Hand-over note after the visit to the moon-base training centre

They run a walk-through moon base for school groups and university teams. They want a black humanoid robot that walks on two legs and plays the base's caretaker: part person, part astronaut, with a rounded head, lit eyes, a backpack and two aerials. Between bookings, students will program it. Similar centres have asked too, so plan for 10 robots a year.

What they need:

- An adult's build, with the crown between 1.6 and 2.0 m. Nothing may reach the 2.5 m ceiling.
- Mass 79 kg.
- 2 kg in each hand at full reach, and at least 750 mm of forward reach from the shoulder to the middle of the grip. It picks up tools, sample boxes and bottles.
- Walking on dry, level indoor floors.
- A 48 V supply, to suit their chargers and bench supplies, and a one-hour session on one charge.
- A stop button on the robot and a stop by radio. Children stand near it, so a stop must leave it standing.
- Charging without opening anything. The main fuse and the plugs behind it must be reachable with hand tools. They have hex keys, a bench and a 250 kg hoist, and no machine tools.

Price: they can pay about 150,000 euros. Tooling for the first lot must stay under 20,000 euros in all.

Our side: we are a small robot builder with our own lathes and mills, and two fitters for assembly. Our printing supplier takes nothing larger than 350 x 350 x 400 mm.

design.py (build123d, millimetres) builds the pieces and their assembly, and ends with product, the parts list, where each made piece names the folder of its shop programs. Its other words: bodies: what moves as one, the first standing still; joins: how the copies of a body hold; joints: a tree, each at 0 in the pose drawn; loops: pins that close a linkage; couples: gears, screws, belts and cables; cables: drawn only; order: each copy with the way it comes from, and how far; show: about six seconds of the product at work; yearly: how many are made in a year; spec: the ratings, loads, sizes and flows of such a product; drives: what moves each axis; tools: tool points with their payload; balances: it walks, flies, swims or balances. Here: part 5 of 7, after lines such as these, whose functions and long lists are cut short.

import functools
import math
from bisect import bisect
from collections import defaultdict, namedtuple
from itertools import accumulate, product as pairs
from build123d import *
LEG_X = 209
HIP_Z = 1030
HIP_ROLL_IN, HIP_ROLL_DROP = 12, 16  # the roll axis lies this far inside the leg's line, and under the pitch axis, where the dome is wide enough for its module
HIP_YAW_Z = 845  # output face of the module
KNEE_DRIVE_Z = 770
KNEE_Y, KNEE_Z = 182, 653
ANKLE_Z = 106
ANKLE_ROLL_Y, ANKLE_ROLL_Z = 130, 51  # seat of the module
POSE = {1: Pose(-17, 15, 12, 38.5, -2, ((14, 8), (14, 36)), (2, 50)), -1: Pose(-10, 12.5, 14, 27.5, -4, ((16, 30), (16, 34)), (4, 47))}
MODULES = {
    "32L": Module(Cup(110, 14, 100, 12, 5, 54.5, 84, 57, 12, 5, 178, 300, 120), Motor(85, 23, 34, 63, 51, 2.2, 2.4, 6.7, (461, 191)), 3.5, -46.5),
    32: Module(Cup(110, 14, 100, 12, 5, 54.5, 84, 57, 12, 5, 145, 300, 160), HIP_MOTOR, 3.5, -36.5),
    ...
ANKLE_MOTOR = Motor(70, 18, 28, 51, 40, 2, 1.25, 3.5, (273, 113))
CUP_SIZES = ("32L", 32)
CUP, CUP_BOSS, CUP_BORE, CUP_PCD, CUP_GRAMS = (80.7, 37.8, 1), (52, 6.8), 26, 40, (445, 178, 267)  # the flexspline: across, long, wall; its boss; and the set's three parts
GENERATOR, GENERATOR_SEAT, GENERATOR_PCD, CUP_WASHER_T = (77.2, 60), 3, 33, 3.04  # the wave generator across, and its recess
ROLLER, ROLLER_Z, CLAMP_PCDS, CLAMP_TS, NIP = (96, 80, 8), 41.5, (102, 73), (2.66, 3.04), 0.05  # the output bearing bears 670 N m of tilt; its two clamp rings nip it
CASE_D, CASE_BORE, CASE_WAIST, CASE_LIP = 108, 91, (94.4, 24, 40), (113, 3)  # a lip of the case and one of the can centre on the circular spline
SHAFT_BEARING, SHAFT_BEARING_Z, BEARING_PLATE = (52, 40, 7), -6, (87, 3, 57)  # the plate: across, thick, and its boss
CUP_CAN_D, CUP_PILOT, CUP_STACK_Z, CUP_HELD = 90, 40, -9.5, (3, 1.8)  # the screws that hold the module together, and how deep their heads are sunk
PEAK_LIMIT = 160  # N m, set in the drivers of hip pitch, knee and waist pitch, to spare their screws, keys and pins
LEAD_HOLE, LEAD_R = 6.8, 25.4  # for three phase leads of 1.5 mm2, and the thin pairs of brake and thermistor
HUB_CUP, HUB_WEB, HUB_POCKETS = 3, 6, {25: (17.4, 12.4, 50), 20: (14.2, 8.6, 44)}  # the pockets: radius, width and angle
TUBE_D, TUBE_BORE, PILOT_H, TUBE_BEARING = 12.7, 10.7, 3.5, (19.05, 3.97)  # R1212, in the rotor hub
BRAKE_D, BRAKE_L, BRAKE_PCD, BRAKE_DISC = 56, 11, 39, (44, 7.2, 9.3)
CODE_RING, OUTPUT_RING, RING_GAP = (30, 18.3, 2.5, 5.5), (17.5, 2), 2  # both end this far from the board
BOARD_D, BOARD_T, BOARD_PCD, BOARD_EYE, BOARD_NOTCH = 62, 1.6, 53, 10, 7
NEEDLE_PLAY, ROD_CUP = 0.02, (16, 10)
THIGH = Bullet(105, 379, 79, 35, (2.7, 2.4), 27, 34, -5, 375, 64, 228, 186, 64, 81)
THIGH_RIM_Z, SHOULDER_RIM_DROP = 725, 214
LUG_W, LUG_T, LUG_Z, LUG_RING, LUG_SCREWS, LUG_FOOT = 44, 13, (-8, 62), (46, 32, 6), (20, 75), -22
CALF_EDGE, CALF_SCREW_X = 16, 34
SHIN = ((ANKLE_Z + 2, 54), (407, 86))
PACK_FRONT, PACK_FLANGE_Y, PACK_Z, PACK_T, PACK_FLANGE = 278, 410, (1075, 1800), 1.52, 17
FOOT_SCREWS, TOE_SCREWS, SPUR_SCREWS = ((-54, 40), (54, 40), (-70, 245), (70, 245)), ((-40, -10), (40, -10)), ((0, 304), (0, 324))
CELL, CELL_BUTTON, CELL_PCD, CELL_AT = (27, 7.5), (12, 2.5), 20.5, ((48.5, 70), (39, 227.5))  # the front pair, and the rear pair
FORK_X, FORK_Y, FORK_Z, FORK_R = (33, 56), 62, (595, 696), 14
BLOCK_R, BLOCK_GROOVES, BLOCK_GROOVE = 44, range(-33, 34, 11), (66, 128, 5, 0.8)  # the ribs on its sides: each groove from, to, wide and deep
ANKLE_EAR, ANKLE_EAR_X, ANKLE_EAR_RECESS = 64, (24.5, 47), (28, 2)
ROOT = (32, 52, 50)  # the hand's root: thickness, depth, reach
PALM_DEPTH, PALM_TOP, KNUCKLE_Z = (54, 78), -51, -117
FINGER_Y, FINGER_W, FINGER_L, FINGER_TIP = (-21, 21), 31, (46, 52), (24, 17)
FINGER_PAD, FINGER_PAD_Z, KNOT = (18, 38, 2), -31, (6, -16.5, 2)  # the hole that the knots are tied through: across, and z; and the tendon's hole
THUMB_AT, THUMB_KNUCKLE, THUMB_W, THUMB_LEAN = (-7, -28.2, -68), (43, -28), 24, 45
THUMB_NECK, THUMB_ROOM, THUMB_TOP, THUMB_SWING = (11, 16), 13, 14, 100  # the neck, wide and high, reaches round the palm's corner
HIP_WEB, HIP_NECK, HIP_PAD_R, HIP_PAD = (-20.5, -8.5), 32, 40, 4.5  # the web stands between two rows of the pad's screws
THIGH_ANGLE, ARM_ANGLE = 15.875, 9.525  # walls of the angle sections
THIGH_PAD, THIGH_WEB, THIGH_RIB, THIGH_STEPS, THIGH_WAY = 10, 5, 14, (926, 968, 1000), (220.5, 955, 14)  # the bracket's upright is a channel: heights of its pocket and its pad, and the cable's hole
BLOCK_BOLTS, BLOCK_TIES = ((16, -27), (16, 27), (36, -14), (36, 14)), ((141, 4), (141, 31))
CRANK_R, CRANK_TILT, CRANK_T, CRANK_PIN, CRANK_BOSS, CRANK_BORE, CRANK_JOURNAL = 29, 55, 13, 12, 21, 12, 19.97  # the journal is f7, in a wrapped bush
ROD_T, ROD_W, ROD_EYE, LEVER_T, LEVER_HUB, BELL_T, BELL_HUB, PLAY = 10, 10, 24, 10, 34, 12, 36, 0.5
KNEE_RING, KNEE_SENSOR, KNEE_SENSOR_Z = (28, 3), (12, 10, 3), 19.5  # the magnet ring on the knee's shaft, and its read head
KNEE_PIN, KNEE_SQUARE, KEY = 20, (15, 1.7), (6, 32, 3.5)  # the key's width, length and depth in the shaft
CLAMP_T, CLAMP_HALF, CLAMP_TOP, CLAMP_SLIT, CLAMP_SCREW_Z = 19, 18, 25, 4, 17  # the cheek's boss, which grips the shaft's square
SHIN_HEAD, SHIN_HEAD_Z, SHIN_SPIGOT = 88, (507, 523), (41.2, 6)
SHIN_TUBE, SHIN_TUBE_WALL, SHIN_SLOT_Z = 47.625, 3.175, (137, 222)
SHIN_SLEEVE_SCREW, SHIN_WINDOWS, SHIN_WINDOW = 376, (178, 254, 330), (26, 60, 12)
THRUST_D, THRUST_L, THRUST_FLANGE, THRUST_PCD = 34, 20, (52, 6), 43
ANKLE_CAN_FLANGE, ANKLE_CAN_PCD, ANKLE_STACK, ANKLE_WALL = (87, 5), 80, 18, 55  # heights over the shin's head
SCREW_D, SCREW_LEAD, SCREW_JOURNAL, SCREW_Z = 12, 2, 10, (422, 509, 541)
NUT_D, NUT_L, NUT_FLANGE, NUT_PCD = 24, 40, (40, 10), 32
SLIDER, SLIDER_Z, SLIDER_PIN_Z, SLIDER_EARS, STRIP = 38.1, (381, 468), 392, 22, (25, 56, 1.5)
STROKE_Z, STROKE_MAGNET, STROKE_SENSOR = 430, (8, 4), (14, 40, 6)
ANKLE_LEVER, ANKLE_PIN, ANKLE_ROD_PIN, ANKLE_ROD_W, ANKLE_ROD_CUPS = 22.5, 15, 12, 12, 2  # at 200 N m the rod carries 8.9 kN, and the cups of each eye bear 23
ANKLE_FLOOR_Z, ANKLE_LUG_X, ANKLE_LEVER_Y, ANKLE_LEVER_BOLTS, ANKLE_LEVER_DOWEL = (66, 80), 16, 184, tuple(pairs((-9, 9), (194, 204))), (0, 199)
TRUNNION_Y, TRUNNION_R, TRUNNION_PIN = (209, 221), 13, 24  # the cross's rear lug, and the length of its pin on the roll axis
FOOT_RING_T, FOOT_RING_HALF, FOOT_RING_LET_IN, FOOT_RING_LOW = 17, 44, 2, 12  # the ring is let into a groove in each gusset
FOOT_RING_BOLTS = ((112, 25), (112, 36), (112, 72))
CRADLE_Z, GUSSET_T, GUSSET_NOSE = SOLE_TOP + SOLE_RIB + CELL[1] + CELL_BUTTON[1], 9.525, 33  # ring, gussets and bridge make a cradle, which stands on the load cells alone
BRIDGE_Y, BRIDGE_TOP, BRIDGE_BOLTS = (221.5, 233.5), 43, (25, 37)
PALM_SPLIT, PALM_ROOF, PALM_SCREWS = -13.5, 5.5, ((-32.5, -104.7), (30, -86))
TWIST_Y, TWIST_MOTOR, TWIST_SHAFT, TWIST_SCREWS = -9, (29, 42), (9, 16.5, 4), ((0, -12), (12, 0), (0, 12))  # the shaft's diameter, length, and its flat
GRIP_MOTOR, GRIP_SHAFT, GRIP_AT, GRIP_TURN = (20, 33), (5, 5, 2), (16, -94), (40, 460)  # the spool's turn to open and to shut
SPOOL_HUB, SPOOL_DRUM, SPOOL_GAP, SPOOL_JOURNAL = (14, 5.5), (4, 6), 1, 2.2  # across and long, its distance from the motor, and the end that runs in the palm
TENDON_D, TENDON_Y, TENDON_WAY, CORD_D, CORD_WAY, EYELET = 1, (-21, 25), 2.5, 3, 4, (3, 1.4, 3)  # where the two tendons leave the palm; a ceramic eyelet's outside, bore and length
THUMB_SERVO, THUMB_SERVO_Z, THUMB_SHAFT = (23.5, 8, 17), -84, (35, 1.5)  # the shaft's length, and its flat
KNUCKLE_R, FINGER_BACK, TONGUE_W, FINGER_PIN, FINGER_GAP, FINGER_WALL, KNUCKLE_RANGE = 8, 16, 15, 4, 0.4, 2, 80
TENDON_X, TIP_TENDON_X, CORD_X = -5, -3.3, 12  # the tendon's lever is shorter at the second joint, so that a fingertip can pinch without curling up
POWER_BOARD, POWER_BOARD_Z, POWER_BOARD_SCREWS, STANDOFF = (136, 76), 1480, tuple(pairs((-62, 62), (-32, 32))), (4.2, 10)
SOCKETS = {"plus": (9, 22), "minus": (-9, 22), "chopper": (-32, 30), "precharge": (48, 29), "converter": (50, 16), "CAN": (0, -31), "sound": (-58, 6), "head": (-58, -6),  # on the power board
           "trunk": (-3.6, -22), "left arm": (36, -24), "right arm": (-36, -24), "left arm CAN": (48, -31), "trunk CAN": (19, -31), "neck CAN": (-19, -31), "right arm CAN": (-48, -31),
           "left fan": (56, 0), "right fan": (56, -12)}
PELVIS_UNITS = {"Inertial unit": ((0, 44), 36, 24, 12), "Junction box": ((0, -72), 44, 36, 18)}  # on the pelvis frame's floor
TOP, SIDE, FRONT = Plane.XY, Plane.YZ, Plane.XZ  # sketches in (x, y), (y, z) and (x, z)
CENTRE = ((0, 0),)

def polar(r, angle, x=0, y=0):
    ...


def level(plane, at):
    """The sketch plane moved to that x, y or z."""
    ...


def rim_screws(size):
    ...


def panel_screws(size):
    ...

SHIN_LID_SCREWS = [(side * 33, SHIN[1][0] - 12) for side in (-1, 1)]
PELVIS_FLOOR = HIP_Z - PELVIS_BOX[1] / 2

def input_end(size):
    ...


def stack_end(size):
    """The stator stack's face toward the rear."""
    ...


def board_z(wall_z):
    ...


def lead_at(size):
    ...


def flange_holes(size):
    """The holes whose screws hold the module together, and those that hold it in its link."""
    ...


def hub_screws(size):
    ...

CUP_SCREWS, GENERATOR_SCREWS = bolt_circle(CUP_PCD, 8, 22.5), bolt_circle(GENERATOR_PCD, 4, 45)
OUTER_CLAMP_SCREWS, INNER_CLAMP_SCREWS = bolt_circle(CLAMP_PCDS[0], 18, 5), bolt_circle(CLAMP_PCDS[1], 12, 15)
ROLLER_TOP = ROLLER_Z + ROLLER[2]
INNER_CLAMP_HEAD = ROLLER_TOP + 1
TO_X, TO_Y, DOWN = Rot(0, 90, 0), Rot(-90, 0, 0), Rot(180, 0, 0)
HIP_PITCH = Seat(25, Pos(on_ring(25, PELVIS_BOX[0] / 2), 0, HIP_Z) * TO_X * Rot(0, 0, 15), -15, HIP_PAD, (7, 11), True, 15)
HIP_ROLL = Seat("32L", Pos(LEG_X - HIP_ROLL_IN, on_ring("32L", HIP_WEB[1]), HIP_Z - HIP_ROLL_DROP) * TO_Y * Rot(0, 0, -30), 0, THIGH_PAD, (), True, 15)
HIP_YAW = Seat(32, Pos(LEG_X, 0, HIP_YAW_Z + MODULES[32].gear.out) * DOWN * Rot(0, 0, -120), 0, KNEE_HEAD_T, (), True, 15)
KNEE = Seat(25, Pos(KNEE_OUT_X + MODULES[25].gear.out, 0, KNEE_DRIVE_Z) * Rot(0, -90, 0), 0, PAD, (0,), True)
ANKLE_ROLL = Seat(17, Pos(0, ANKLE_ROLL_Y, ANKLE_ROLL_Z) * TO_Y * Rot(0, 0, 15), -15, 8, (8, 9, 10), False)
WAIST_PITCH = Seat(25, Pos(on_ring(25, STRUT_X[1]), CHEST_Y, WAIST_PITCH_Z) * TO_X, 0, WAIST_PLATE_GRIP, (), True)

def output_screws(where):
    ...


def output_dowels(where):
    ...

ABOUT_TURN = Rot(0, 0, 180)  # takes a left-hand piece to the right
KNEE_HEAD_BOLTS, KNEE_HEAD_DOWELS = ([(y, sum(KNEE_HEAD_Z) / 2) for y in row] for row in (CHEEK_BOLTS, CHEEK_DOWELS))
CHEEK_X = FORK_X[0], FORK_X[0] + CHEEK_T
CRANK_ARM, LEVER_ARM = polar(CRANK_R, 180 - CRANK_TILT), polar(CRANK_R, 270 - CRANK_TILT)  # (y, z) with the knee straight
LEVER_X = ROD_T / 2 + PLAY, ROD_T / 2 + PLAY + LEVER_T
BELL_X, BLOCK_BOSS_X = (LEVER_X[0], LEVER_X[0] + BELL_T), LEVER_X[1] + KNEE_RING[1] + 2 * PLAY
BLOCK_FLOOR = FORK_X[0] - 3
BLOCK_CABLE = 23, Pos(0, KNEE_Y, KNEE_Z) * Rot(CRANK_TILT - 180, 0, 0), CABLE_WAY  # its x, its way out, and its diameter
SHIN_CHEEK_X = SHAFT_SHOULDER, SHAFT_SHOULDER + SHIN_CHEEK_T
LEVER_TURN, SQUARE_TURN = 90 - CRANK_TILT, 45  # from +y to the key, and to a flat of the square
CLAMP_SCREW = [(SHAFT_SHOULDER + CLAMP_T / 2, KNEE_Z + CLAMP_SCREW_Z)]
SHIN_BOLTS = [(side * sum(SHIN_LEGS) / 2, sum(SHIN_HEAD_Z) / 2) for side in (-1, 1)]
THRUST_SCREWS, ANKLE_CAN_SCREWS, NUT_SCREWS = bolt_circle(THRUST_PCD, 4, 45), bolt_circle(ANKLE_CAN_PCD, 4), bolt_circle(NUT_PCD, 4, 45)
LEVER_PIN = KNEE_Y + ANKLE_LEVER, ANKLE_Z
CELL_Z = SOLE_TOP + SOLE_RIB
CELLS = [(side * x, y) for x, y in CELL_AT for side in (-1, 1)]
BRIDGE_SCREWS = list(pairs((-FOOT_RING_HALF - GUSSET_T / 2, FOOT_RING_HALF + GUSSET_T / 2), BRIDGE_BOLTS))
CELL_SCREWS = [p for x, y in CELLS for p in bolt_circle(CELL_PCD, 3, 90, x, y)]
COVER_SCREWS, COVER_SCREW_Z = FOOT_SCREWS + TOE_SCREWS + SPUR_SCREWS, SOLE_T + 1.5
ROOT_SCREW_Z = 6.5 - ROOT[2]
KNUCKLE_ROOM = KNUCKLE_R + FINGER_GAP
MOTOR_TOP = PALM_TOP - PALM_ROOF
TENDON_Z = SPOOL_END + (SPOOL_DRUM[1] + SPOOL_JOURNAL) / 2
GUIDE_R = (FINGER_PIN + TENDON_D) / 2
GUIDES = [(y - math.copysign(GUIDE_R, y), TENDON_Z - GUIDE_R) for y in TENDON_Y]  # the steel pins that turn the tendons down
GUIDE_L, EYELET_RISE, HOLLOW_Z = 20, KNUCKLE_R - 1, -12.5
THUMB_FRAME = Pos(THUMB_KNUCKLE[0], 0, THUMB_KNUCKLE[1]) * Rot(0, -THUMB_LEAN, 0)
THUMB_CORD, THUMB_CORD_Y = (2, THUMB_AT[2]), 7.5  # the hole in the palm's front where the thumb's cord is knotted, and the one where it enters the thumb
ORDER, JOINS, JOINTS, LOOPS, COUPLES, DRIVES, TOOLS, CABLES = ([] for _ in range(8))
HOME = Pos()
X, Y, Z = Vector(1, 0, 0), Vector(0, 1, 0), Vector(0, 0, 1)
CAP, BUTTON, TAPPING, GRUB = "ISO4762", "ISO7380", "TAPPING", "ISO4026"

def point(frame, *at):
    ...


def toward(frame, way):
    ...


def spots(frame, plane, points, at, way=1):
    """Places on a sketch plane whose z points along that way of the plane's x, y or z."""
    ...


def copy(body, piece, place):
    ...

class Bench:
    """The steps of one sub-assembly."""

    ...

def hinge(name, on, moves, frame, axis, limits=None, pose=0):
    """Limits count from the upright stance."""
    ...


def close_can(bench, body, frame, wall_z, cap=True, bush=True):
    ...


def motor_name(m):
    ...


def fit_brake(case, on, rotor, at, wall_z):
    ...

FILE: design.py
def hollow_unit(unit, name, size, at, out, on, moves, rotor, case):
    """A bought reducer, with the rotor on its input and the can screwed to its flange."""
    g, m, _, _ = MODULES[size]
    _, output, shaft = gear = [copy(on, f"Reducer housing {size}", at), copy(moves, f"Reducer output {size}", out), copy(rotor, f"Reducer input {size}", at)]
    unit.step(gear)
    ring = unit.put(moves, f"Pilot {size}", out, Z, 10, glue=output)
    tube = unit.put(moves, f"Cable tube {size}", out, Z, 100, glue=ring)
    spindle = Bench(f"{name} hub")
    hub = spindle.put(rotor, f"Rotor hub {size}", at, **({"press": shaft} if size == 14 else {}))
    spindle.put(rotor, "Tube bearing", at * Pos(0, 0, input_end(size) - TUBE_BEARING[1]), Z, 10, press=hub)
    unit.take(spindle, at, -Z, 45)
    if size != 14:
        unit.screw(rotor, CAP, 3, 10, spots(at, TOP, hub_screws(size), input_end(size) - HUB_WEB, -1))
    magnets = unit.put(rotor, f"Rotor {motor_name(m)}", at * Pos(0, 0, stack_end(size)), -Z, 40, glue=hub)
    unit.take(case, at, -Z, 75)
    unit.screw(on, CAP, g.screw, 16 if size == 25 else 12, spots(at, TOP, flange_holes(size)[0], g.flange))
    return [shaft, output], hub, tube, magnets


def cup_unit(unit, name, size, at, out, on, moves, rotor, case):
    """A cup set, built into a gear case with its output bearing and its rotor shaft."""
    g, m, flange, _ = MODULES[size]
    output, spindle, ball, inside = Bench(f"{name} output"), Bench(f"{name} rotor shaft"), at * Pos(0, 0, SHAFT_BEARING_Z), CUP[1] - CUP_BOSS[1] - CUP_WASHER_T
    plate = output.put(moves, "Output flange", out)
    output.step([copy(on, "Crossed roller outer", at * Pos(0, 0, ROLLER_Z)), copy(moves, "Crossed roller inner", out * Pos(0, 0, ROLLER_Z))], at, -Z, 20)
    output.put(moves, "Inner clamp", out * Pos(0, 0, ROLLER_Z - CLAMP_TS[1]), -Z, 10)
    output.screw(moves, CAP, 3, 12, spots(out, TOP, INNER_CLAMP_SCREWS, INNER_CLAMP_HEAD))
    unit.put(on, "Gear case", at)
    unit.take(output, at, Z, 20)
    unit.put(on, "Outer clamp", at * Pos(0, 0, ROLLER_TOP), Z, 12)
    unit.screw(on, BUTTON, 3, 10, spots(at, TOP, OUTER_CLAMP_SCREWS, ROLLER_TOP + CLAMP_TS[0]))
    cup = unit.put(moves, f"Flexspline {size}", out, -Z, 30)
    unit.put(moves, "Cup washer", out * Pos(0, 0, inside), -Z, 35)
    unit.screw(moves, CAP, 6, 20, spots(out, TOP, CUP_SCREWS, inside, -1))
    unit.put(on, f"Circular spline {size}", at, -Z, 16)
    tube = unit.put(moves, f"Cable tube {size}", out, Z, 115, glue=plate)
    hub = spindle.put(rotor, f"Rotor shaft {size}", at)
    spindle.put(rotor, "Tube bearing", at * Pos(0, 0, g.flange - 1 - TUBE_BEARING[1]), Z, 10, press=hub)
    spindle.step(rings := [copy(on, "Shaft bearing outer", ball), copy(rotor, "Shaft bearing inner", ball)], at, Z, 22)
    JOINS.append([rings[1], hub, "press"])
    spindle.put(on, "Bearing plate", at, Z, 22, glue=rings[0])
    generator = spindle.put(rotor, f"Wave generator {size}", at, Z, 15)
    spindle.screw(rotor, CAP, 3, 16, spots(at, TOP, GENERATOR_SCREWS, g.flange))
    magnets = spindle.put(rotor, f"Rotor {motor_name(m)}", at * Pos(0, 0, stack_end(size)), -Z, 45, glue=hub)
    unit.take(spindle, at, -Z, 70)
    unit.take(case, at, -Z, 60)
    unit.screw(on, BUTTON, CUP_HELD[0], 25, spots(at, TOP, flange_holes(size)[0], CUP_HELD[1] - flange, -1))
    return [generator, cup], hub, tube, magnets


def module(bench, name, where, frame, on, moves, turned_frame=None, drive=None, speed=180, peak=None, ring=0):
    """Builds a module, and screws it into the link that is there. Size 32 is screwed from behind, through a ring of that thickness."""
    size, (g, m, flange, wall_z), rotor = where.size, MODULES[where.size], f"{name} rotor"
    at, mounted = frame * where.at, flange_holes(where.size)[1]
    out, rings = (turned_frame or frame) * where.at * Rot(0, 0, where.clock), Pos(0, 0, board_z(wall_z) + RING_GAP)
    unit, case = Bench(f"{name} module"), Bench(f"{name} can")
    can = case.put(on, f"Motor can {size}", at)
    if where.brake:
        fit_brake(case, on, rotor, at, wall_z)
    stator = case.put(on, f"Stator {motor_name(m)}", at * Pos(0, 0, stack_end(size)), Z, 60, glue=can)
    mesh, hub, tube, magnets = (cup_unit if size in CUP_SIZES else hollow_unit)(unit, name, size, at, out, on, moves, rotor, case)
    unit.put(rotor, "Code ring", at * rings, -Z, 15, glue=hub)
    unit.put(moves, "Output magnet ring", out * rings, -Z, 15, glue=tube)
    if size != 14:
        close_can(unit, on, at, wall_z, bush=where not in (KNEE, ANKLE_ROLL, WAIST_PITCH))
    bench.take(unit, at, Z, 85)
    if size in CUP_SIZES:
        bench.screw(on, CAP, g.screw, 5 * round((ring + flange + CASE_WAIST[1]) / 5), spots(at, TOP, mounted, -flange - ring, -1))
    else:
        bench.screw(on, CAP, g.screw, 25 if size == 25 else 20, spots(at, TOP, mounted, g.flange))
    if size == 14:
        close_can(bench, on, at, wall_z, False)
    hinge(rotor, on, rotor, at, Vector(0, 0, math.copysign(1, Vector(toward(at, Z)).dot(Vector(next(j for j in JOINTS if j["name"] == name)["axis"])))))
    COUPLES.append({"follows": rotor, "drive": name, "ratio": -g.ratio, "between": mesh, "unit": True})
    DRIVES.append({"joint": drive or name, "by": [stator, magnets], "rated": g.rated, "peak": peak or g.peak, "speed": speed, "brake": where.brake})
    lead = lead_at(size)  # the motor's three ETFE leads, 2.1 across (1.3 in size 14), its thermistor's two and the brake's two are drawn as one bundle
    cable(3 if size == 14 else 5.5, via(on, at, (*lead, stack_end(size) - (m.length - m.stack) / 2), (*lead, wall_z), (0, max(lead[1], 24), board_z(wall_z)), (0, max(lead[1], 24), board_z(wall_z) - BOARD_T)))


def bolt_on(bench, body, where, frame, singly=False, bush=None):
    """The screws that hold the next link on an output, and the bush where the cable leaves that link by a flat face."""
    g = MODULES[where.size].gear
    if bush:
        bench.put(body, "Cable bush", frame * where.at * Pos(0, 0, g.out + where.grip), Z, 5, glue=bush)
    long = 20 if where.size in CUP_SIZES else 2 * round((where.grip + g.out_screw + 0.9) / 2)  # the output flange is of aluminium, and takes a longer thread
    bench.screw(body, CAP, g.out_screw, long, spots(frame * where.at, TOP, output_screws(where), g.out + where.grip), singly)


def via(body, frame, *points):
    return [(body, Vector(point(frame, *p))) for p in points]


def cable(d, *runs, finish="black rubber"):
    stops = [stop for run in runs for stop in run]
    ways = [sum(((b[1] - a[1]).normalized() for a, b in zip(stops[max(k - 1, 0):k + 1], stops[max(k - 1, 0) + 1:k + 2])), Vector()).normalized() for k in range(len(stops))]
    CABLES.append({"d": d, "finish": finish, "through": [[body, [round(v, 2) for v in p], [round(v, 4) for v in way]] for (body, p), way in zip(stops, ways)]})


def plug(where, frame, body):
    """From outside, through the cap's slot, to a driver's socket."""
    z = board_z(MODULES[where.size].wall_z) - 6
    return via(body, frame * where.at, (0, BOARD_D / 2 + 4, z), (0, 16, z))


def plug_behind(where, frame, body):
    z = board_z(MODULES[where.size].wall_z) - 6
    return via(body, frame * where.at, (0, 17, z - 9), (0, 16, z))

def through(run, where, frame, on, moves, tap=True):
    """Continues a run over a driver's cap, where the driver's leads tap it, and along the cable tube to the next link."""
    z, at, bend, out = board_z(MODULES[where.size].wall_z) - BOARD_T, frame * where.at, where.bend, MODULES[where.size].gear.out
    last = (at.inverse() * Pos(run[-1][1])).position
    arc = [polar(bend, angle, bend, z) for angle in (-90, -135, -180)]
    turn = via(on, at * Rot(0, 0, math.degrees(math.atan2(last.Y, last.X))), *((u, 0, w) for u, w in arc))
    if tap:
        cable(3, turn[:1], plug_behind(where, frame, on))
    return run + turn + via(moves, at, (0, 0, z + 12), (0, 0, out), (0, 0, out + where.grip))


def board_socket(name, lead=24):
    """Out of one of the power board's sockets, toward the hatch."""
    (x, down), face = SOCKETS[name], PACK_FRONT + STANDOFF[1] + BOARD_T
    return [(x, face + y, POWER_BOARD_Z - down) for y in (6, lead)]


def from_board(name, x, z):
    """From a socket, in a half turn over the board, and out through the backpack's bush."""
    start = board_socket(name)
    u, y, w = start[1]
    return via("chest", TORSO, *start, ((u + x) / 2, y + math.hypot(u - x, w - z) / 2, (w + z) / 2), (x, y, z), (x, PACK_FRONT - 6, z))


def feed(name, at, run, first):
    """A harness from the power board. Its CAN pair has a plug of its own, and is drawn apart as far as the first driver."""
    cable(2, from_board(f"{name} CAN", *at), run, first)
    return from_board(name, *at) + run


def needled(body, piece, place, long, cups=1):
    """A rod with the needle cups in its eyes."""
    group = Bench(body)
    link = group.put(body, piece, place)
    for k in range(cups):
        group.put(body, "Needle bearing HN1210", [place * Pos(x, 0, (k - cups / 2) * ROD_CUP[1]) for x in (0, long)], Z, 22, press=link)
    return group


def knee(bench, side, flip, frame, shin):
    """The two cheeks with the module, the block and the linkage in it."""
    leg, lower = Pos(side * LEG_X, 0, 0), Pos(side * LEG_X, 0, 0) * flip
    crank, bell, upper_rod, lower_rod = (f"{NAMES[side]} {part}" for part in ("knee crank", "bell crank", "thigh rod", "knee rod"))
    front, rear, top = leg * Pos(0, 0, KNEE_Z), leg * Pos(0, KNEE_Y, KNEE_Z), leg * Pos(0, 0, KNEE_DRIVE_Z)
    rod_x, pin_end = -side * (BELL_X[1] + PLAY + ROD_T / 2), BLOCK_FLOOR - 0.4
    across = lambda at, x, turn=0: at * Pos(x, 0, 0) * SIDE.location * Rot(0, 0, turn)
    hinge(crank, frame, crank, top, X, (-3, 113))
    hinge(bell, frame, bell, front, X, (-3, 113))
    hinge(upper_rod, crank, upper_rod, top * Pos(rod_x, *CRANK_ARM), X, (-113, 3))
    hinge(lower_rod, shin, lower_rod, rear * Pos(0, *LEVER_ARM), X, (-113, 3))
    LOOPS.append({"between": [upper_rod, bell], "at": point(front, rod_x, *CRANK_ARM), "axis": [1, 0, 0]})
    LOOPS.append({"between": [lower_rod, bell], "at": point(front, 0, *LEVER_ARM), "axis": [1, 0, 0]})

    def half(group, toward_x):
        block = group.put(frame, "Knee block left" if toward_x > 0 else "Knee block right", leg, -toward_x * X, 60)
        group.put(frame, "Needle bearing F2012", spots(rear, SIDE, CENTRE, toward_x * (BLOCK_BOSS_X + 12), -toward_x), Z, 35, press=block)
        group.put(frame, f"Thrust washer {KNEE_PIN}", spots(rear, SIDE, CENTRE, toward_x * FORK_X[0], toward_x), Z, 5, glue=block)
        if toward_x == side:
            group.put(frame, "Knee sensor", spots(rear, SIDE, [(0, KNEE_SENSOR_Z)], side * BLOCK_BOSS_X, -side), Z, 25, glue=block)
            group.put(frame, "Cable bush", Pos(side * (LEG_X + BLOCK_CABLE[0]), 0, 0) * BLOCK_CABLE[1] * Pos(0, 0, BLOCK_R), Z, 5, glue=block)
        group.screw(frame, CAP, 6, 10, spots(front, SIDE, BLOCK_BOLTS, toward_x * BLOCK_FLOOR, -toward_x))

    outer, inner, linkage = (Bench(f"{NAMES[side]} {part}") for part in ("knee", "inner cheek", "knee linkage"))
    cheek = outer.put(frame, "Outer cheek", lower)
    turn = lower * KNEE.at * Rot(0, 0, side * (CRANK_TILT - 90))
    module(outer, crank, KNEE, lower, frame, crank, turn * KNEE.at.inverse(), f"{NAMES[side]} knee", 140, PEAK_LIMIT)
    plate = outer.put(crank, "Crank", turn, Z, 20)
    bolt_on(outer, crank, KNEE, turn * KNEE.at.inverse())
    crank_pin = outer.put(crank, "Dowel 12x24", across(top * Pos(0, *CRANK_ARM), side * (12 - pin_end) - 12), -side * Z, 15, press=plate)
    half(outer, side)
    outer.put(frame, "Dowel 20x80", across(front, -40), -side * Z, 85, press=cheek)
    outer.put(frame, "Knee spacer", spots(front, SIDE, CENTRE, side * BLOCK_FLOOR, -side), Z, 75)

    shaft = linkage.put(shin, "Knee shaft", across(rear, 0, LEVER_TURN))
    for angle in (0, 180):
        linkage.put(shin, "Key", across(rear, 0, LEVER_TURN + angle) * Pos(KNEE_PIN / 2 - KEY[2], 0, 0) * TO_X, Z, 10)
    lever = linkage.put(shin, "Knee lever", across(rear, LEVER_X[0], LEVER_TURN), Z, 55, press=shaft)
    pin = linkage.put(shin, "Dowel 12x32", across(rear * Pos(0, *LEVER_ARM), -16), -Z, 15, press=lever)
    linkage.take(needled(lower_rod, "Knee rod", across(front * Pos(0, *LEVER_ARM), 0), KNEE_Y), HOME, -X, 65)
    JOINS.append([linkage.put(shin, "Knee lever", across(rear, -LEVER_X[1], LEVER_TURN), -Z, 55, press=shaft), pin, "press"])
    linkage.put(shin, "Knee magnet ring", spots(rear, SIDE, CENTRE, side * (LEVER_X[1] + PLAY), side), Z, 40, glue=shaft)
    plates = []
    for k, x in enumerate((BELL_X[0], -BELL_X[1])):
        group = Bench(f"{bell} plate {k + 1}")
        plates.append(group.put(bell, "Bell crank", across(front, x)))
        group.put(bell, "Needle bearing F2012", across(front, x), Z, 15, press=plates[-1])
        if not k:
            pins = [group.put(bell, "Dowel 12x32", across(front * Pos(0, *LEVER_ARM), -16), -Z, 15), group.put(bell, "Dowel 12x45", across(front * Pos(0, *CRANK_ARM), side * (22.5 - pin_end) - 22.5), -Z, 30)]
        JOINS.extend([pin, plates[-1], "press"] for pin in pins)
        linkage.take(group, HOME, math.copysign(1, x) * X, 50)
    linkage.take(needled(upper_rod, "Thigh rod", across(front * Pos(0, *CRANK_ARM), rod_x, 90), KNEE_DRIVE_Z - KNEE_Z), HOME, -side * X, 30)
    outer.take(linkage, HOME, -side * X, 105)
    for body, axis, dowel in ((bell, front, pins[1]), (crank, top, crank_pin)):
        outer.put(body, "Grip ring", spots(axis, SIDE, [CRANK_ARM], -side * (pin_end - 0.1), side), -Z, 10, clamp=dowel)

    far = inner.put(frame, "Inner cheek", lower * ABOUT_TURN)
    inner.put(frame, "Bush 20x23x10", spots(top, SIDE, CENTRE, -side * CHEEK_X[1], side), Z, 15, press=far)
    half(inner, -side)
    outer.take(inner, HOME, -side * X, 60)
    outer.screw(frame, CAP, 5, 40, spots(front, SIDE, BLOCK_TIES, 5.5 - FORK_X[0], -1))
    bench.take(outer, HOME, -Z, 30)
    for way, carrier in ((lower, cheek), (lower * ABOUT_TURN, far)):
        bench.put(frame, "Dowel 6x20", spots(way, SIDE, KNEE_HEAD_DOWELS, CHEEK_X[1] - 20), Z, 22, press=carrier)
        bench.screw(frame, CAP, 6, 20, spots(way, SIDE, KNEE_HEAD_BOLTS, CHEEK_X[1]))
        bench.put(frame, "Knee cover", way, X, 30, glue=carrier)
    return shaft


def lower_leg(bench, side, shin, shaft):
    name, leg = NAMES[side], Pos(side * LEG_X, 0, 0)
    cross, foot, screw, slider, link = (f"{name} {part}" for part in ("ankle cross", "foot", "roller screw", "slider", "ankle rod"))
    under, top = leg * Pos(0, KNEE_Y, 0), SHIN_HEAD_Z[1]
    head, motor = under * Pos(0, 0, top), under * Pos(0, 0, top) * DOWN * ABOUT_TURN
    hinge(f"{name} ankle pitch", shin, cross, under * Pos(0, 0, ANKLE_Z), -X, (-35, 25))
    hinge(f"{name} ankle roll", cross, foot, leg * Pos(0, ANKLE_ROLL_Y, ANKLE_ROLL_Z), side * Y, (-15, 15))
    JOINTS.append({"name": slider, "type": "slide", "on": shin, "moves": slider, "at": point(under, 0, 0, SLIDER_PIN_Z), "axis": [0, 0, 1], "range": [-10, 13.5]})
    hinge(link, slider, link, under * Pos(0, 0, SLIDER_PIN_Z), X, (-2, 1))
    hinge(screw, shin, screw, head, Z)
    LOOPS.append({"between": [link, cross], "at": point(leg, 0, *LEVER_PIN), "axis": [1, 0, 0]})

    string, core, case = (Bench(f"{name} {part}") for part in ("ankle string", "shin", "ankle can"))
    rod_at = under * Pos(0, 0, SLIDER_PIN_Z) * SIDE.location * Rot(0, 0, math.degrees(math.atan2(ANKLE_Z - SLIDER_PIN_Z, ANKLE_LEVER)))
    block = string.put(slider, "Slider", under)
    string.take(needled(link, "Ankle rod", rod_at, math.hypot(SLIDER_PIN_Z - ANKLE_Z, ANKLE_LEVER), ANKLE_ROD_CUPS), HOME, -Z, 28)
    string.put(slider, "Dowel 12x32", spots(under, SIDE, [(0, SLIDER_PIN_Z)], -16), Z, 40, press=block)
    string.put(slider, "Stroke magnet", spots(under, FRONT, [(0, STROKE_Z)], SLIDER / 2 - STROKE_MAGNET[1]), Z, 8, glue=block)
    for k in range(4):  # scraped to a running fit in their own tube
        string.put(slider, "Slideway strip", under * Rot(0, 0, 90 * k) * level(SIDE, SLIDER / 2).location * Pos(0, SLIDER_Z[1] - STRIP[1] / 2 - 4), Z, 5, glue=block)
    pair = [copy(screw, "Roller screw", under), copy(slider, "Roller nut", under * Pos(0, 0, SLIDER_Z[1]))]
    string.step(pair, HOME, Z, 50)
    string.screw(slider, CAP, 4, 20, spots(under, TOP, NUT_SCREWS, SLIDER_Z[1] + NUT_FLANGE[1]))
    lever = string.put(cross, "Ankle lever", leg, -Z, 28)
    string.put(cross, "Dowel 12x32", spots(leg, SIDE, [LEVER_PIN], -16), Z, 35, press=lever)
    string.put(cross, "Dowel 6x20", spots(leg, TOP, [ANKLE_LEVER_DOWEL], ANKLE_FLOOR_Z[1] - 10), -Z, 12, press=lever)
    tube = core.put(shin, "Shin tube", under)
    core.put(shin, "Shin head", under, Z, 10, weld=tube)
    core.step([copy(shin, "Thrust bearing", head), copy(screw, "Thrust race", head)], HOME, Z, 20)
    core.screw(shin, CAP, 4, 12, spots(head, TOP, THRUST_SCREWS, THRUST_FLANGE[1]))
    core.take(string, HOME, -Z, 475)
    core.put(shin, "Ankle spacer", spots(under, SIDE, [(0, ANKLE_Z)], -SHIN_SPIGOT[0] / 2), Vector(-0.6, -0.8, 0), 50, glue=tube)
    core.put(shin, "Stroke sensor", spots(under, FRONT, [(0, STROKE_Z + 2)], SHIN_TUBE / 2), Z, 10, glue=tube)
    hub = core.put(screw, "Ankle hub", motor, -Z, 20, press=pair[0])
    core.screw(screw, CAP, 5, 12, [under * Pos(0, 0, SCREW_Z[2] + 5.5)])
    stack = motor * Pos(0, 0, -ANKLE_STACK - ANKLE_MOTOR.stack)
    magnets = core.put(screw, f"Rotor {motor_name(ANKLE_MOTOR)}", stack, -Z, 35, glue=hub)
    can = case.put(shin, "Ankle can", motor)
    fit_brake(case, shin, screw, motor, -ANKLE_WALL)
    stator = case.put(shin, f"Stator {motor_name(ANKLE_MOTOR)}", stack, Z, 45, glue=can)
    core.take(case, HOME, Z, 62)
    core.screw(shin, CAP, 3, 10, spots(head, TOP, ANKLE_CAN_SCREWS, ANKLE_CAN_FLANGE[1]))
    core.put(screw, "Code ring", motor * Pos(0, 0, board_z(-ANKLE_WALL) + RING_GAP), -Z, 15, glue=hub)
    close_can(core, shin, motor, -ANKLE_WALL, bush=False)
    COUPLES.append({"follows": screw, "drive": slider, "ratio": -360 / SCREW_LEAD, "between": pair, "unit": True})
    # 71 to 1 at 85 %; the brake holds 106 N m. The stroke sensor gives the angle at once, without homing. The torques are those of mid-range, and fall by a fifth at -35 degrees
    DRIVES.append({"joint": f"{name} ankle pitch", "by": [stator, magnets], "rated": 75, "peak": 200, "speed": 200, "brake": True})
    cable(5.5, via(shin, motor, (0, LEAD_R, BRAKE_L + 2 - ANKLE_WALL), (0, LEAD_R, -ANKLE_WALL - 2), (0, LEAD_R, board_z(-ANKLE_WALL) - BOARD_T)))
    cable(2, via(shin, under, (0, SHIN_TUBE / 2 + 3, STROKE_Z + 21), (0, 34, 470), (2, 52, 500), (4, 52, 560), (3, 42, 586)), via(shin, motor, (0, 22, board_z(-ANKLE_WALL) - 5)))

    cheeks = [bench.put(shin, "Shin cheek", way, X, 25, clamp=shaft) for way in (under, under * ABOUT_TURN)]
    bench.take(core, HOME, -Z, 95)
    for way, carrier in zip((under, under * ABOUT_TURN), cheeks):
        bench.screw(shin, CAP, 6, 25, spots(way, SIDE, SHIN_BOLTS, SHIN_CHEEK_X[1]))
        bench.screw(shin, CAP, 6, 35, spots(way, FRONT, CLAMP_SCREW, CLAMP_HALF))
        bench.put(shin, "Shin fork cover", way, X, 30, glue=carrier)
    bench.put(shin, "Calf cover", under, -Z, 535)
    bench.screw(shin, CAP, 4, 12, spots(under, TOP, [(way * CALF_SCREW_X, 0) for way in (-1, 1)], SHIN_HEAD_Z[0] - 4, -1))
    bench.put(shin, "Shin sleeve", under, -Y, 75)
    bench.put(shin, "Shin lid", under, Y, 30)
    bench.screw(shin, BUTTON, 3, 8, spots(under, FRONT, [(0, SHIN_SLEEVE_SCREW)], SHIN_TUBE / 2 + 5))
    bench.screw(shin, TAPPING, 2.9, 13, spots(under, FRONT, SHIN_LID_SCREWS, SHIN[1][1] / 2 - 3.5))

    shoe, joint, rear, tray = (Bench(f"{name} {part}") for part in ("foot", "ankle cross", "foot bridge", "sole"))
    shoe.put(foot, "Foot ring", leg)
    module(shoe, f"{name} ankle roll", ANKLE_ROLL, leg, foot, cross)
    ears = joint.put(cross, "Ankle cross", leg)
    for way in (1, -1):
        joint.put(cross, "Needle bearing HK1512", spots(under, SIDE, [(0, ANKLE_Z)], way * (ANKLE_EAR_X[1] - ANKLE_EAR_RECESS[1] - 12.5), way), Z, 20, press=ears)
        joint.put(cross, f"Thrust washer {ANKLE_PIN}", spots(under, SIDE, [(0, ANKLE_Z)], way * ANKLE_EAR_X[0], -way), Z, 5, glue=ears)
    joint.put(cross, f"Dowel {ANKLE_PIN}x{TRUNNION_PIN}", spots(leg, FRONT, [(0, ANKLE_ROLL_Z)], TRUNNION_Y[0]), Z, 15, press=ears)
    shoe.take(joint, HOME, Y, 20)
    bolt_on(shoe, cross, ANKLE_ROLL, leg)
    for way, piece in ((1, "Gusset"), (-1, "Mirrored gusset")):
        shoe.put(foot, piece, leg * Pos(way * FOOT_RING_HALF, 0, 0), way * X, 15)
        shoe.screw(foot, BUTTON, 5, 16, spots(leg, SIDE, FOOT_RING_BOLTS, way * (FOOT_RING_HALF + GUSSET_T), way))
    bridge = rear.put(foot, "Foot bridge", leg)
    rear.put(foot, "Needle bearing HK1512", spots(leg, FRONT, [(0, ANKLE_ROLL_Z)], BRIDGE_Y[0]), Z, 15, press=bridge)
    shoe.take(rear, HOME, Y, 20)
    shoe.screw(foot, CAP, 5, 25, spots(leg, FRONT, BRIDGE_SCREWS, BRIDGE_Y[1]))
    plate = tray.put(foot, "Sole plate", leg)
    tray.put(foot, "Load cell", spots(leg, TOP, CELLS, CELL_Z), Z, 30)
    tray.screw(foot, BUTTON, 3, 12, spots(leg, TOP, CELL_SCREWS, CELL_Z + CELL[1]))
    tray.put(foot, "Sole", leg, -Z, 10, glue=plate)
    shoe.take(tray, HOME, -Z, 30)
    shoe.screw(foot, CAP, 5, 20, spots(leg, TOP, CELLS[:2], GUSSET_NOSE))
    shoe.screw(foot, CAP, 5, 30, spots(leg, TOP, CELLS[2:], BRIDGE_TOP))
    for piece, points, travel in (("Toe cap", TOE_SCREWS, 60), ("Foot cover", FOOT_SCREWS, 140), ("Heel spur", SPUR_SCREWS, 40)):
        shoe.put(foot, piece, leg, Z, travel)
        shoe.screw(foot, TAPPING, 2.9, 13, spots(leg, TOP, points, COVER_SCREW_Z, -1))
    bench.take(shoe, HOME, -Z, 65)
    bench.put(shin, "Dowel 15x90", spots(under, SIDE, [(0, ANKLE_Z)], -side * 45, side), Z, 95, press=tube)
    for way in (1, -1):
        bench.put(cross, "Ankle cap", spots(under, SIDE, [(0, ANKLE_Z)], way * (ANKLE_EAR_X[1] - ANKLE_EAR_RECESS[1]), way), Z, 60, glue=ears)
    bench.screw(cross, CAP, 5, 25, spots(leg, TOP, ANKLE_LEVER_BOLTS, ANKLE_FLOOR_Z[0], -1))

    over = board_z(-ANKLE_WALL) - 6
    cable(5, via(shin, motor, (0, -3, over), (0, -14, over - 8)), via(shin, under, (0, -50, 588), (0, -54, 506), (0, -29, 440), (0, -28.5, 380), (0, -28, 352), (0, -16, 312), (0, -15, 280), (0, -15, 125)),
          via(cross, leg, (0, 162, 99)), via(foot, leg, (0, 140, 99), (0, 112, 98), (-10, 78, 88), (-14, 52, 82), (-10, 42, 64)), plug_behind(ANKLE_ROLL, leg, foot))
    for x, y in CELLS:
        run = ((8, 43, 24), (22, 46, 14), (38, 62, 13)) if y < ANKLE_ROLL_Y else ((7, 43, 22), (18, 47, 12.5), (29, 66, 11), (33, 90, 10.6), (36, 140, 9), (42, 190, 10), (41, 215, 13))
        cable(2, via(foot, leg, (x / 8, 47, 38), *((math.copysign(u, x), v, z) for u, v, z in run)))


def hang_shell(bench, name, body, at, size, pieces, group=None):
    group = group or Bench(f"{name} shell")
    if group.steps:
        bench.take(group, at, Z, size.height)
    else:
        bench.put(body, f"{pieces} shell", at, Z, size.height)
    bench.put(body, f"{pieces} panel", at, -X, 6)
    bench.screw(body, BUTTON, 4, 12, spots(at, SIDE, panel_screws(size), -size.flat, -1))


def leg(bench, side):
    name, flip = NAMES[side], Rot(0, 0, 90 - 90 * side)
    yoke, thigh, frame, shin = (f"{name} {part}" for part in ("hip yoke", "thigh", "knee frame", "shin"))
    rim, lower = flip * Pos(LEG_X, 0, THIGH_RIM_Z), flip * Pos(LEG_X, 0, 0)
    roll = flip * Pos(LEG_X - HIP_ROLL_IN, 0, HIP_Z - HIP_ROLL_DROP)
    hinge(f"{name} hip roll", yoke, thigh, roll, -Y, (-15, 30))
    hinge(f"{name} hip yaw", thigh, frame, lower * Pos(0, 0, HIP_YAW_Z), side * Z, (-30, 30))
    hinge(f"{name} knee", frame, shin, Pos(side * LEG_X, KNEE_Y, KNEE_Z), X, (0, 110))
    stub, hanger = Bench(yoke), Bench(f"{name} thigh bracket")
    link = stub.put(yoke, "Hip yoke", flip)
    stub.put(yoke, "Dowel 5x10", spots(flip * HIP_PITCH.at, TOP, output_dowels(HIP_PITCH), MODULES[25].gear.out + HIP_PAD - 10), -Z, 10, press=link)
    stub.put(yoke, "Hip collar", flip, -X, 15, glue=link)
    bench.take(stub, flip, X, 20)
    bolt_on(bench, yoke, HIP_PITCH, flip)
    module(bench, f"{name} hip roll", HIP_ROLL, flip, yoke, thigh, speed=80, ring=HIP_WEB[1] - HIP_WEB[0])
    angle = hanger.put(thigh, "Thigh bracket", flip)
    module(hanger, f"{name} hip yaw", HIP_YAW, flip, thigh, frame, speed=90, ring=THIGH_ANGLE)
    bench.take(hanger, flip, Y, 125)
    bolt_on(bench, thigh, HIP_ROLL, flip, bush=angle)
    bolt_on(bench, frame, HIP_YAW, flip, bush=bench.put(frame, "Knee head", lower, -Z, 20))
    shaft = knee(bench, side, flip, frame, shin)
    shell, face = Bench(f"{name} thigh shell"), THIGH.radius + 1
    shell.put(thigh, "Thigh shell", rim)
    lug = shell.put(thigh, "Thigh lug", rim, X, 10)
    shell.screw(thigh, TAPPING, 2.9, 13, spots(rim, SIDE, [(0, z) for z in LUG_SCREWS], face - 6, -1))
    shell.put(thigh, "Lug ring", spots(rim, SIDE, [(0, LUG_Z[1])], face + LUG_T - 2), Z, 10, glue=lug)
    hang_shell(bench, name, thigh, rim, THIGH, "Thigh", shell)
    bench.put(thigh, "Thigh rim front", rim, -Y, 65)
    bench.put(thigh, "Thigh rim rear", rim, Y, 65)
    bench.screw(thigh, TAPPING, 2.9, 13, spots(rim, TOP, rim_screws(THIGH), -4, -1))
    lower_leg(bench, side, shin, shaft)

    hip, under = flip * Pos(0, 0, HIP_Z), Pos(side * LEG_X, 0, 0)
    run = via("pelvis", HOME, (side * 6, PELVIS_UNITS["Junction box"][0][1], PELVIS_FLOOR + 24), (side * 5, -58, HIP_Z - 20), (side * 4.5, -34, HIP_Z - 10))
    run = through(run, HIP_PITCH, flip, "pelvis", yoke) + via(yoke, hip, (124, -1, 0), (133, -8, 0), (137.5, -21, -1)) + via(yoke, roll, (-55, -35, 6), (-42, -50, -20), (-19, -62, -34), (-11, -70.5, -26))
    run = through(run, HIP_ROLL, flip, yoke, thigh) + via(thigh, roll, (0, 67, -4), (2, 71, -18), (12, 70, -42)) + via(thigh, flip * Pos(THIGH_WAY[0], 0, THIGH_WAY[1]), (-2, 61, 2), (0, 52, 0), (8, 38, 1), (12, 22, 2))
    cable(6, through(run, HIP_YAW, flip, thigh, frame), via(frame, lower, (-2, 8, 824), (0, 26, 819), (4, 54, 817), (45, 66, 800), (86, 48, 774)), plug(KNEE, lower, frame))
    cable(2, via(frame, under, *((side * x, y, KNEE_Z + z) for x, y, z in ((18, KNEE_Y - 5, 21), (17.6, 166, 19), (22, 154, 4), (26.5, 141, -8), (27, 100, -16), (19, 40, -29), (22, 8, -38), (26.5, -18, -24), (27.5, -28, 0), (27.5, -28, 30), (28.5, -40, 56)))),
          via(frame, lower, (64, -side * 31, 720), *[(79, -2, 725)] * (side > 0), (82, 28, 733), (89, 38, 752)), plug(KNEE, lower, frame))  # the knee's sensor, to its driver
    cable(6, via(frame, lower * KNEE.at, *((0, y, board_z(MODULES[25].wall_z) - back) for y, back in ((4, 6), (10, 11.5), (22, 12)))),
          via(frame, lower, (93, 37, 764), (86, 41, 748), (78, 32, 728), *[(77, 0, 720)] * (side > 0), (66, -side * 26, 716)),
          via(frame, under, (side * 24, -42, 706), (side * 23, -24, 684), (side * 23, -22, 650), (side * 20, 0, 621), (side * 20, 100, 634), (side * 23, KNEE_Y - 8, KNEE_Z - 27), (side * 23, *polar(BLOCK_R - 9, CRANK_TILT - 90, KNEE_Y, KNEE_Z)), (side * 23, *polar(BLOCK_R + 3, CRANK_TILT - 90, KNEE_Y, KNEE_Z))),
          via(shin, under * Pos(0, KNEE_Y, 0), (side * 24, 46, 606), (side * 24, 56, 572), (0, 58, 548), (-side * 20, 55, 570), (-side * 8, 40, 590), (0, 16, 589.5)))  # the loop in the calf pays out as the knee bends

def hand(bench, side, at, flip, wrist):
    name, pose = NAMES[side], POSE[side]
    palm, spool, grip = f"{name} palm", f"{name} spool", f"{name} grip"
    hinge(f"{name} hand twist", wrist, palm, at * Pos(0, TWIST_Y, PALM_TOP), -side * Z, (-90, 90))
    group, drum, motor, winch = Bench(f"{name} hand"), Bench(f"{name} grip motor"), at * Pos(0, TWIST_Y, MOTOR_TOP) * flip, at * Pos(0, *GRIP_AT) * DOWN
    hinge(grip, palm, spool, winch, Z, (-GRIP_TURN[0], GRIP_TURN[1]))
    box = group.put(palm, f"Palm {name}", at)
    group.step(twist := [copy(palm, "Twist motor", motor), copy(wrist, "Twist shaft", motor)], at, -side * X, 35)
    group.screw(palm, CAP, 2.5, 6, spots(motor, TOP, TWIST_SCREWS, 3))
    drum.step(pull := [copy(palm, "Grip motor", winch), copy(spool, "Grip shaft", winch)])
    drum.put(spool, "Spool", winch * Pos(0, 0, SPOOL_GAP), Z, 12, glue=pull[1])
    drum.screw(spool, GRUB, 2.5, 4, spots(winch, SIDE, [(0, SPOOL_GAP + SPOOL_HUB[1] / 2 - 0.5)], GRIP_SHAFT[2] + 4))
    group.take(drum, at, -side * X, 30)
    JOINS.append([pull[0], box, "glue"])
    DRIVES.append({"joint": f"{name} hand twist", "by": twist, "rated": 1.7, "peak": 4.8, "speed": 240, "brake": False})
    DRIVES.append({"joint": grip, "by": pull, "rated": 0.6, "peak": 1.4, "speed": 480, "brake": False})
    group.put(palm, f"Pin 4x{GUIDE_L}", spots(at, SIDE, GUIDES, side * PALM_SPLIT, side), -Z, GUIDE_L + 2, glue=box)
    group.put(palm, "Eyelet", [at * Pos(side * TENDON_X, y, KNUCKLE_Z + EYELET_RISE) for y in TENDON_Y], -Z, 20, glue=box)

    # The thumb's servo swings it round to face the front finger. On the way a nylon cord straightens its tip against a stop, which takes the pinch; an elastic cord bends it back.
    # At rated torque the spool pulls 240 N on the fingers' tendons of braided polyethylene, and 190 N is left behind the guide pins and eyelets. On a lever of 7.5 at the knuckle, less the
    # elastic cord, that presses the pads on the thumb with 21 N. With a friction of 0.7 on both sides they pinch 3 kg; the rated load is 2.
    # A finger's elastic cord, stretched by 60 % at the least, opens it with 5 N, or 60 N mm; held level, the finger's weight makes 19.
    # One tendon runs to each tip, and the links share its stroke as the grasped thing lets them; here it is listed once a link, with fixed ratios
    def link(body, piece, on, frame, bent, drive, ratio):
        hinge(body, on, body, frame, Y, (0, KNUCKLE_RANGE), bent)
        fitted = Bench(body)
        part = fitted.put(body, piece, frame)
        if piece == "Finger tip":
            fitted.put(body, "Finger pad", spots(frame, SIDE, [(0, FINGER_PAD_Z)], FINGER_PAD[2] / 2 - KNUCKLE_R, -1), Z, 5, glue=part)
        else:
            fitted.put(body, "Eyelet", frame * Pos(TENDON_X, 0, -KNUCKLE_ROOM - EYELET[2]), Z, 20, glue=part)
            fitted.put(body, "Eyelet", frame * Pos(TIP_TENDON_X, 0, EYELET_RISE - FINGER_L[0]), -Z, 20, glue=part)
        group.take(fitted, frame, -Z, 25)
        way = math.copysign(1, (at.inverse() * frame).position.Y * side)
        group.put(body, "Pin 4x30", spots(frame, FRONT, CENTRE, -way * 15, way), Z, 32, glue=part)
        COUPLES.append({"follows": body, "drive": drive, "ratio": round(ratio, 3), "cable": True})

    def in_palm(*points):
        return via(palm, at, *((side * x, y, z) for x, y, z in points))

    for finger, y, (guide, level_of), angles in zip(("front", "rear"), FINGER_Y, GUIDES, pose.fingers):
        root, way = at * Pos(0, y, KNUCKLE_Z) * flip, math.copysign(1, y)
        base = root * Rot(0, angles[0], 0)
        tip = base * Pos(0, 0, -FINGER_L[0]) * Rot(0, angles[1], 0)
        inner, outer = f"{name} {finger} finger", f"{name} {finger} fingertip"
        for body, piece, on, frame, bent in zip((inner, outer), ("Finger base", "Finger tip"), (palm, inner), (base, tip), angles):
            link(body, piece, on, frame, bent, grip, (KNUCKLE_RANGE - bent) / GRIP_TURN[1])
        over = [(TENDON_X + (2 - k) / 2, *polar(GUIDE_R, 90 - way * 45 * k, guide, level_of)) for k in range(3)]
        tendon = (via(spool, at, (-side * way * (SPOOL_DRUM[0] + TENDON_D) / 2, GRIP_AT[0], TENDON_Z)) + in_palm(*over, (*over[-1][:2], KNUCKLE_Z + EYELET_RISE))
                  + via(inner, base, (TENDON_X, 0, -KNUCKLE_ROOM), (TENDON_X, 0, HOLLOW_Z), (-4, 0, 2 * HOLLOW_Z)))
        cable(TENDON_D, tendon, finish="white plastic")
        cable(TENDON_D, tendon, via(inner, base, *((TIP_TENDON_X, 0, z - FINGER_L[0]) for z in (11, EYELET_RISE))), via(outer, tip, (TIP_TENDON_X, 0, -KNUCKLE_ROOM), (TIP_TENDON_X, 0, KNOT[1])), finish="white plastic")
        cable(CORD_D, via(palm, root, (CORD_X, 0, 11), (CORD_X, 0, 1)), via(inner, base, *((CORD_X, 0, z) for z in (-1, -8, 8 - FINGER_L[0], 1 - FINGER_L[0]))), via(outer, tip, *((CORD_X - 0.5, 0, z) for z in (-1, -7, HOLLOW_Z))))
    thumb, pivot = f"{name} thumb", at * Pos(side * THUMB_AT[0], *THUMB_AT[1:])
    base = pivot * Rot(0, 0, -90 - side * pose.thumb[0])
    knuckle, under = base * THUMB_FRAME, Pos(0, 0, THUMB_SERVO_Z - THUMB_AT[2])
    tip = knuckle * Rot(0, pose.thumb[1], 0)
    hinge(thumb, palm, thumb, base, -side * Z, (0, THUMB_SWING), pose.thumb[0])
    group.step(servo := [copy(palm, "Thumb servo", pivot * under * flip), copy(thumb, "Thumb servo output", base * under)], at, -side * X, 30)
    JOINS.append([servo[0], box, "glue"])
    DRIVES.append({"joint": thumb, "by": servo, "rated": 0.2, "peak": 0.5, "speed": 300, "brake": False})
    part = group.put(thumb, "Thumb base", base, X, 15)
    JOINS.append([group.put(thumb, "Thumb shaft", base * under * Pos(0, 0, -3), Z, THUMB_SHAFT[0] + 3, glue=part), servo[1], "glue"])
    link(f"{thumb} tip", "Finger tip", thumb, tip, pose.thumb[1], thumb, -pose.thumb[1] / (THUMB_SWING - pose.thumb[0]))
    cable(TENDON_D, in_palm(*((THUMB_CORD[0], y, THUMB_CORD[1]) for y in (-28, -32))), via(thumb, base, *((THUMB_ROOM + x, side * THUMB_CORD_Y, 0) for x in (0, 6))),
          via(thumb, knuckle, (CORD_X, 0, 15), (CORD_X, 0, 8), (CORD_X, 0, 0)), via(f"{thumb} tip", tip, *((CORD_X - 0.5, 0, z) for z in (0, -7, HOLLOW_Z))))
    cable(1.5, via(thumb, knuckle, (TIP_TENDON_X, 0, -HOLLOW_Z), (TIP_TENDON_X, 0, EYELET_RISE)), via(f"{thumb} tip", tip, (TIP_TENDON_X, 0, -KNUCKLE_ROOM), (TIP_TENDON_X, 0, KNOT[1])))
    group.put(palm, f"Palm lid {name}", at, -side * X, 10)
    group.screw(palm, TAPPING, 2.9, 9.5, spots(at, SIDE, PALM_SCREWS, -side * ROOT[0] / 2, -side))
    bench.take(group, at, -Z, 20)
    bench.screw(wrist, GRUB, 4, 10, spots(at * Pos(0, TWIST_Y, 0) * flip, SIDE, [(0, ROOT_SCREW_Z)], TWIST_SHAFT[2] + 10))
    TOOLS.append({"on": box, "at": point(at, -side * 25, 0, KNUCKLE_Z - 20), "payload_kg": 2})
    return palm
